We keep getting asked for a simple vented shelf for 19 inch racks, for routers, modems, small switches and AV boxes that have no rack ears of their own. It should take one rack unit and hang from the front posts alone, because many wall cabinets have nothing usable at the back. Most boxes are up to 220 mm deep and 35 mm high, and box and shelf should share that unit. Plan on 20 kg spread over the shelf, which mustn't hang into the unit below. Keep the overall depth under 300 mm. The boxes have no fans, so air must rise through from below. Some buyers want a stop at the back, some at the front, and some a top that's clear front and back so a long box can overhang. I want one product to do all three, with somewhere to tie cables.

The rack is standard EIA-310: panel 482.6 x 43.65 mm in a 44.45 mm unit, M6 screws into cage nuts at 465.1 mm across and 31.75 mm in height, and 450 mm clear between the posts. Exposed metal has to be earthed through the rack, under 0.1 ohm. It lives indoors, in dry rooms, and should match black cabinets.

We expect 30,000 a year, mostly sold by post. The packed box must be no more than 40 mm thick and the shelf itself under 2 kg. If the buyer has to put anything together, one ordinary tool should do it, besides the screwdriver for the rack screws. Aim for 6 euros ex works, packed, with all fasteners. How it's made and who makes it is up to you.

# The design

## What hanging from two posts means

The brief asks for 20 kg. That is 196 N, and the shelf adds about 18 N. The load's centre lies about 125.5 mm behind the posts, so each side carries 107 N and a moment of 107 x 0.1255 = 13.4 N·m.

The posts stand behind the ears. As the rear of the shelf droops, the upper part of each ear presses on its post and the lower screw is pulled. From the ear's top edge to the lower screw is 37.7 mm, so that screw sees about 13,400 / 37.7 = 355 N, before any prying. The ears have to pass that whole moment to the posts.

## Three pieces that pack flat

A shelf folded from one sheet needs no assembly. But its ears must span two screws 31.75 mm apart, with slots 6.6 mm high, so it is over 38 mm thick before there is any metal round the slots or any carton. It also can't be turned end for end to move its stop.

I split it into a tray and two brackets. The brackets lie inside the tray with their ears up, and the stack is 1.5 + 25.3 = 26.8 mm high. The buyer bolts the three together.

## One tray, four ways round

The tray has a 12 mm lip at one end and a 17 mm lip at the other. Its four joints are centred on its depth, 216 mm apart, so either lip can face the front. Turned over, it gives a top with no lip at front or back.

The joints sit 11 mm below the brackets' mid-height, which is 7.825 mm above the tray's underside. With the lips up, the tray reaches from 3 to 20 mm above the brackets' lower edges. With them down, it reaches from 1.65 to 18.65 mm. A tall lip of 19 mm would hang below the brackets when turned down.

With the lips up there is 39.15 mm from the floor to the brackets' top edges, enough for a 35 mm box. Turned over, the tray leaves 25 mm. A taller box would reach into the unit above, so the brief's shared unit is missed this way up, and the question in the check below is still open.

The floor stands 3 mm above the brackets' lower edges, and the panel leaves another 0.4 mm to the unit's line. Those 3.4 mm are the floor's room to sag. With the joints 12 mm below mid-height it would have 2.4 mm, and a spread 20 kg with the play round the studs can take 2.1 + 0.33 = 2.43 mm.

## Joints that one spanner can tighten

Loose screws and nuts need a second tool on the head. Clinch studs pressed into the tray's side flanges shouldn't turn, so the buyer needs only an 8 mm spanner. Their heads stand 0.6 mm into the tray.

The studs set the tray's width. Each tip stands 7.9 mm outside the flange, so a tray wider than 434.2 mm would not pass 450 mm. At 432 mm the tips span 447.8 mm, 1.1 mm clear on each side. The stud passes through 2.5 mm of bracket and a 5 mm nut and stands 0.4 mm beyond, so the nut's whole thread is used.

At 3 N·m a nut clamps with about 3 / (0.27 x 0.005) = 2.2 kN. At a friction of 0.15 the joint holds 330 N, against about 52 N per stud.

## Ears that must not yield

Web and ear exchange the moment as a pull over the upper half and a push over the lower half. Their centres are two thirds of the height apart: 13,400 / 29.1 = 460 N each. On the lower half, the push acts about 9.3 mm from the edge of a 12 mm washer. The section there is 21.8 mm high and 2.5 mm thick, so the stress is 460 x 9.3 / 22.7 = 188 MPa. This treats the web as free to twist, which is pessimistic.

S355, with a yield of 355 MPa, takes that 1.9 times over. DC01's yield is only capped, at 280 MPa, and may lie below that stress, so it won't do. In 1.5 mm S355 the same sum passes 500 MPa. In 2 mm it gives 300 MPa, and yield is only 1.2 times as much, while a long box overhanging at the back adds to the stress. The brackets are therefore 2.5 mm S355, for 90 g more than in 2 mm, and the rack screws need their 12 mm washers.

The web itself is lightly loaded, under 30 MPa even across its front holes.

The holes are mirrored about mid-height, so the same bracket, turned over, serves the other side. A left and right pair would need a second die, which the 6 euro aim argues against.

## A light floor that breathes

The tray is 1.5 mm HC340LA, a cold-rolled steel with a guaranteed yield of 340 MPa. It costs more than DC01 and is harder for the studs to clinch into, but DC01 may yield at the rear corner notches under 20 kg. In 2 mm the shelf would weigh about 2.3 kg, over the limit. All four edges are folded up to stiffen the floor.

Three rows of 19 slots, each 5 x 35 mm, open 8.9% of the 432 x 252 mm floor. Two 5.5 mm holes in the tall lip take cable ties.

## Stamping 30,000 a year

At this volume progressive dies pay for both sheet parts. The tray is pierced, trimmed, flanged and parted in its die. It is brushed while the lips are still flat, and the lips are then folded on a brake. That asks for one thickness, relief at the corners, and slots wider than the sheet is thick.

The bracket blanks lie end to end along their strip, so the ear's bend crosses the rolling direction. S355 then accepts an inside radius of 1.5 times its thickness. The brackets are tumbled to take off the burrs.

Both parts get matte black powder, about 70 micrometres thick. It narrows the 5.8 mm bracket holes by 0.14 mm and leaves about 0.66 mm of play round an M5 stud.

Powder insulates, so the earth path is planned. The stud holes are masked and the studs are pressed into bare steel after coating. The serrated nuts cut through the powder on the brackets, and the ears' backs are left bare round the slots, where they meet the posts.

## Bought parts

These are four M5 x 10 thin-sheet clinch studs, four M5 serrated flange nuts to DIN 6923, and four M6 x 16 rack screws with washers and cage nuts.

## Order of assembly

1. The factory stamps, folds, masks and coats the tray and brackets.
2. It presses the four studs into the tray from inside, then packs the kit.
3. The buyer chooses which way the tray goes, sets a bracket on each pair of studs with its ear at the front, and tightens four nuts.
4. Cage nuts go into the posts, the shelf slides in from the front, and four screws hold it.

## Check against the brief

- **Rack fit:** met. The panel is 482.6 x 43.65 mm, the slots are on the standard pattern, and the body is 447.8 mm wide behind the ears.
- **Depth under 300 mm:** met, at 254 mm overall.
- **Boxes 220 x 35 mm in the same unit:** met with the lips up, with 249 mm between the lips and 39.15 mm of height. Missed with the lips down, where 25 mm of height is left. May such a box use the unit above? Keeping it inside leaves 43.65 - 35 = 8.65 mm for the flanges, too little for the studs.
- **20 kg:** to be tested. The ears pass by the sum above at 20 kg. The weak spot is the root of the tray's rear corner notch, where I estimate about 210 MPa at 20 kg, roughly where DC01 may yield. I want a guaranteed yield of at least 1.5 x 210 = 315 MPa there, and HC340LA has 340 MPa. The studs' hold in it has to be tested.
- **Clear of the unit below:** to be tested. At 20 kg I estimate 2.1 mm of sag with the load spread, and 2.9 mm under a single 300 x 200 mm box. Play round the studs can add 0.33 mm, and that of the M6 screws in their 6.6 mm slots 0.3 mm. That makes 2.73 mm with the load spread, inside the 3.4 mm available, but 3.53 mm under the single box, which would need a stiffer floor. The rating is for a spread load. The brackets' own rear ends have only 0.4 mm to droop, and the slots' play can take 0.3 mm of it. How far the ears' bending lowers them has to be worked out before release; if it's more than what is left, the webs must be made shallower at the rear. With the lips down, the tall lip starts 2.05 mm above the line. At 20 kg it uses about 1 mm of that, and the two plays can take their 0.63 mm here too.
- **Air:** met, with 8.9% of the floor open. Box temperatures are to be tested.
- **Stop at back, at front, or neither; cable ties:** met. A long box at the full load must have its centre no farther back than the tray's middle, or the ears see more than the sum above.
- **Earth under 0.1 ohm:** to be tested on coated parts.
- **Under 2 kg:** met, at 1.84 kg.
- **Packed thickness 40 mm:** met. The stack is 26.8 mm, which leaves 13 mm for the carton.
- **One tool:** to be tested. An 8 mm spanner is enough as long as the studs don't turn, and they sit only 5.3 mm from the flange's bend.
- **Indoor use, black:** met, with matte black powder.
- **6 euros:** not costed. Sheet parts, fasteners and packing have to be priced before the dies are ordered. The single bracket die and the standard fasteners serve it; the tray's stronger steel doesn't.

design.py (build123d, millimetres) builds the pieces and their assembly, and ends with product, the parts list, where each made piece names the folder of its shop programs. Its other words: bodies: what moves as one, the first standing still; joins: how the copies of a body hold; order: each copy with the way it comes from, and how far; stands: false if it is held, hung or bolted down; mounted: what a wall, door or bench holds; carries: the load of its use; yearly: how many are made in a year; spec: the ratings, loads, sizes and flows of such a product; tools: tool points with their payload.

FILE: design.py
"""1U vented cantilever shelf for 19 inch racks: a folded tray bolted between two brackets."""
from math import radians, tan

from build123d import *


# Rack face, EIA-310, 19 inch, 1U: the ears take M6 screws into cage nuts on the posts
PANEL_W = 482.6
PANEL_H = 43.65
RACK_PITCH_X = 465.1
RACK_PITCH_Z = 31.75
EAR_SLOT_L, EAR_SLOT_W = 9, 6.6
DEPTH = 254
RATED_KG = 20

# Tray
TRAY_W = 432  # so that the studs' tips pass the 450 between the posts with 1.1 a side
TRAY_LIFT = 3  # floor above the brackets' lower edges: its room to sag under the rated load
TRAY_SETBACK = 2  # front lip behind the ears' faces
TRAY_D = DEPTH - TRAY_SETBACK
TRAY_T = 1.5  # sheet gauge
TRAY_BEND_R = 1
LOW_H = 12  # front lip, and the side flanges at their front ends
TALL_H = 17  # rear lip and side flanges; turned downward, they end above the brackets' lower edges
SLOPE_L = 25  # the side flanges rise over this length
NOTCH = 3.5  # corner notches and reliefs, from the outer faces
RELIEF_W = TRAY_T  # bend relief at each end of the front lip
TRAY_CORNER_R = 0.8
VENT_L, VENT_W = 35, 5
VENT_PITCH, VENT_COUNT = 20, 19
ROW_PITCH, ROW_COUNT = 50, 3
TIE_D, TIE_PITCH, TIE_Z = 5.5, 408, 11  # holes for cable ties in the rear lip

# Bracket: its holes are mirrored about mid-height, so one piece serves both sides
BRACKET_T = 2.5  # keeps the ears well below yield, also under a box that overhangs
BRACKET_BEND_R = 1.5 * BRACKET_T  # the least for S355
BRACKET_L = 245
EAR_W = (PANEL_W - TRAY_W) / 2
EAR_SLOT_X = (RACK_PITCH_X - TRAY_W) / 2
EAR_CORNER_R = 3
TAIL_CORNER_R = 2
HOLE_D = 5.8  # coarse clearance for M5, with room for the powder coat
HOLE_RISE = 11  # above and below mid-height; the tray stays in its U either way up

# M5 joints: centred on the tray, which so fits either way round and either way up
STUD_PITCH = 216
STUD_Z = PANEL_H / 2 - HOLE_RISE - TRAY_LIFT  # above the tray's underside

# Thin-sheet clinch stud, type TFH: for sheet from 0.5 thick, with its centre 7.4 or more from an edge
STUD_D, STUD_L = 5, 10  # length with the head
THREAD_PITCH, THREAD_START = 0.8, 2
HEAD_D, HEAD_H, HEAD_R = 6.4, 0.6, 0.2
SHANK_L = STUD_L - HEAD_H
NECK_D = 5.1
TIP_CHAMFER = 0.4

# Serrated flange nut, DIN 6923. Its teeth lock it, and cut through the powder to earth the tray:
# from the stud through the nut and the bracket to the post, on which the ear's back lies bare
NUT_AF, NUT_H = 8, 5
NUT_FLANGE_D, NUT_RIM_H, NUT_FLANGE_ANGLE = 11.8, 1, 18

TRAY_Y = TRAY_SETBACK + TRAY_D / 2
FRONT_Y, REAR_Y = TRAY_Y - STUD_PITCH / 2, TRAY_Y + STUD_PITCH / 2
WEB_HOLES = [(y, z) for y in (FRONT_Y, REAR_Y) for z in (-HOLE_RISE, HOLE_RISE)] + [(REAR_Y, 0)]


def folded_section(corners, thickness, radius):
    """Section of a folded sheet, from the corners of its outer face taken anticlockwise."""
    with BuildSketch() as section:
        with BuildLine():
            FilletPolyline(*corners, radius=radius + thickness)
            offset(amount=thickness, side=Side.LEFT)
        make_face()
    return section.sketch


def make_tray():
    """Origin: the middle of the underside."""
    side, end = TRAY_W / 2, TRAY_D / 2
    lips = folded_section([(-end, LOW_H), (-end, 0), (end, 0), (end, TALL_H)], TRAY_T, TRAY_BEND_R)
    flange = folded_section([(side - NOTCH, 0), (side, 0), (side, TALL_H)], TRAY_T, TRAY_BEND_R)
    with BuildPart() as tray:
        # Right half: floor with both lips, and the side flange
        with BuildSketch(Plane.YZ):
            add(lips)
        extrude(amount=side - NOTCH)
        with BuildSketch(Plane.XZ.offset(end)):
            add(flange)
        extrude(amount=NOTCH - TRAY_D)
        with BuildSketch(Plane.YZ.offset(side)):
            Polygon((-end, LOW_H), (SLOPE_L - end, TALL_H), (-end, TALL_H), align=None)
        extrude(amount=-TRAY_T, mode=Mode.SUBTRACT)

        # Relief between front lip and side flange
        with BuildSketch():
            with Locations((side - NOTCH - RELIEF_W / 2, -end)):
                SlotCenterToCenter(2 * NOTCH, RELIEF_W, rotation=90)
        extrude(amount=LOW_H, mode=Mode.SUBTRACT)

        # Rounded corners on lips and flange, and in the rear notch
        across = tray.edges().filter_by(GeomType.LINE).filter_by(lambda e: abs(e.length - TRAY_T) < 0.01)
        tops = across.filter_by_position(Axis.Z, LOW_H, TALL_H).filter_by(lambda e: e.center().X > 0)
        notch = across.filter_by(Axis.Z).sort_by_distance((side - NOTCH, end - NOTCH, 0))[0]
        fillet([*tops, notch], TRAY_CORNER_R)

        # Holes for the studs and the cable tie
        with Locations(Plane.YZ.offset(side)):
            with Locations((-STUD_PITCH / 2, STUD_Z), (STUD_PITCH / 2, STUD_Z)):
                Hole(STUD_D / 2, TRAY_T)
        with Locations(Plane.XZ.offset(TRAY_T - end)):
            with Locations((TIE_PITCH / 2, TIE_Z)):
                Hole(TIE_D / 2, TRAY_T)
        mirror(about=Plane.YZ)

        # Vent slots
        with BuildSketch():
            with GridLocations(VENT_PITCH, ROW_PITCH, VENT_COUNT, ROW_COUNT):
                SlotOverall(VENT_L, VENT_W, rotation=90)
        extrude(amount=TRAY_T, mode=Mode.SUBTRACT)
    return tray.part


def make_bracket():
    """Origin: at mid-height, where the ear's front face and the web's inner face would meet."""
    angle = folded_section([(0, BRACKET_L), (0, 0), (EAR_W, 0)], BRACKET_T, BRACKET_BEND_R)
    with BuildPart() as bracket:
        with BuildSketch():
            add(angle)
        extrude(amount=PANEL_H / 2, both=True)
        fillet(bracket.edges().filter_by(Axis.Y).group_by(Axis.X)[-1], EAR_CORNER_R)
        fillet(bracket.edges().filter_by(Axis.X).group_by(Axis.Y)[-1], TAIL_CORNER_R)

        # Slots for the rack screws, EIA-310
        with BuildSketch(Plane.XZ):
            with Locations((EAR_SLOT_X, -RACK_PITCH_Z / 2), (EAR_SLOT_X, RACK_PITCH_Z / 2)):
                SlotOverall(EAR_SLOT_L, EAR_SLOT_W)
        extrude(amount=-BRACKET_T, mode=Mode.SUBTRACT)

        # Holes for the tray's studs
        with Locations(Plane.YZ.offset(BRACKET_T)):
            with Locations(*WEB_HOLES):
                Hole(HOLE_D / 2, BRACKET_T)
    return bracket.part


def make_stud():
    """Self-clinching stud. Origin: under the head; the shank points to -z."""
    with BuildPart() as stud:
        Cylinder(HEAD_D / 2, HEAD_H, align=(Align.CENTER, Align.CENTER, Align.MIN))
        fillet(stud.edges().sort_by(Axis.Z)[-1], HEAD_R)
        Cylinder(NECK_D / 2, TRAY_T, align=(Align.CENTER, Align.CENTER, Align.MAX))
        Cylinder(STUD_D / 2, SHANK_L, align=(Align.CENTER, Align.CENTER, Align.MAX))
        chamfer(stud.edges().sort_by(Axis.Z)[0], TIP_CHAMFER)
    return stud.part


def make_nut():
    """Flange nut, standing on z = 0."""
    bore, rim = STUD_D / 2, NUT_FLANGE_D / 2
    cone_top = NUT_RIM_H + (rim - bore) * tan(radians(NUT_FLANGE_ANGLE))
    with BuildPart() as nut:
        with BuildSketch():
            hexagon = RegularPolygon(NUT_AF / 2, 6, major_radius=False)
        extrude(amount=NUT_H)
        with BuildPart(mode=Mode.INTERSECT) as crown:
            Cylinder(hexagon.radius, NUT_H, align=(Align.CENTER, Align.CENTER, Align.MIN))
            chamfer(crown.edges().filter_by(GeomType.CIRCLE), hexagon.radius - NUT_AF / 2)

        # Flange; the teeth under it are left flat
        with BuildSketch(Plane.XZ):
            Polygon((bore, 0), (rim, 0), (rim, NUT_RIM_H), (bore, cone_top), align=None)
        revolve(axis=Axis.Z)
        Hole(bore)
    return nut.part


if __name__ == "__main__":
    tray, bracket, stud, nut = make_tray(), make_bracket(), make_stud(), make_nut()
    # On the flanges' outer faces, z pointing outward: right front, right rear, left front, left rear
    seats = [Location((s * TRAY_W / 2, y, TRAY_LIFT + STUD_Z), (0, s * 90, 0))
             for s in (1, -1) for y in (FRONT_Y, REAR_Y)]
    assembly = Compound(children=[
        Location((0, TRAY_Y, TRAY_LIFT)) * tray,  # Tray-1
        Location((TRAY_W / 2, 0, PANEL_H / 2)) * bracket,  # Bracket-1
        Location((-TRAY_W / 2, 0, PANEL_H / 2), (0, 180, 0)) * bracket,  # Bracket-2
        *[seat * Location((0, 0, -TRAY_T), (180, 0, 0)) * stud for seat in seats],  # Clinch stud
        *[seat * Location((0, 0, BRACKET_T)) * nut for seat in seats],  # Nut
    ])

product = {
    "name": "1U vented cantilever rack shelf",
    "yearly": 30000,
    "pieces": {
        "Tray": {"folder": "tray", "material": "steel HC340LA", "finish": "matte black paint"},
        "Bracket": {"folder": "bracket", "material": "structural steel S355", "finish": "matte black paint"},
        "Clinch stud": {
            "bought": "self-clinching stud TFH M5x10 with low head", "material": "steel", "finish": "zinc steel",
            "threads": [{"male": True, "d": STUD_D, "pitch": THREAD_PITCH, "from": [0, 0, -THREAD_START],
                         "to": [0, 0, -SHANK_L]}]},
        "Nut": {
            "bought": "serrated flange nut DIN 6923 M5", "material": "steel", "finish": "blackened steel",
            "threads": [{"male": False, "d": STUD_D, "pitch": THREAD_PITCH, "from": [0, 0, 0], "to": [0, 0, NUT_H]}]},
    },
    "bodies": {"shelf": ["Tray-1"]},
    # Clinched on masked, bare lands: pressing makes the sheet flow round the ribs and into the undercut
    "joins": [[f"Clinch stud-{n}", "Tray-1", "press"] for n in (1, 2, 3, 4)],
    "order": [
        {"put": ["Tray-1"]},
        {"put": ["Clinch stud-1", "Clinch stud-2"], "from": [-1, 0, 0], "travel": 15},
        {"put": ["Clinch stud-3", "Clinch stud-4"], "from": [1, 0, 0], "travel": 15},
        {"put": ["Bracket-1"], "from": [1, 0, 0], "travel": 20},
        {"put": ["Nut-1", "Nut-2"], "from": [1, 0, 0], "travel": 25},
        {"put": ["Bracket-2"], "from": [-1, 0, 0], "travel": 20},
        {"put": ["Nut-3", "Nut-4"], "from": [-1, 0, 0], "travel": 25},
    ],
    "stands": False,
    # Only the ears are held, by four M6 x 16 screws, washers and cage nuts that are not drawn
    "mounted": ["Bracket-1", "Bracket-2"],
    "carries": [{"on": ["Tray-1"], "newtons": round(RATED_KG * 9.81)}],
    "spec": {
        "size": [PANEL_W, DEPTH, PANEL_H],
        "grams": 1840,
        "rated_kg": RATED_KG,
        "mates": [["Bracket-1", "rack 19 1U"]],
        # The four rack screws are undone first; they are not captive and not among the pieces
        "swap": {"pull": [0, -1, 0], "grip": "Tray-1", "tools": True},
    },
}
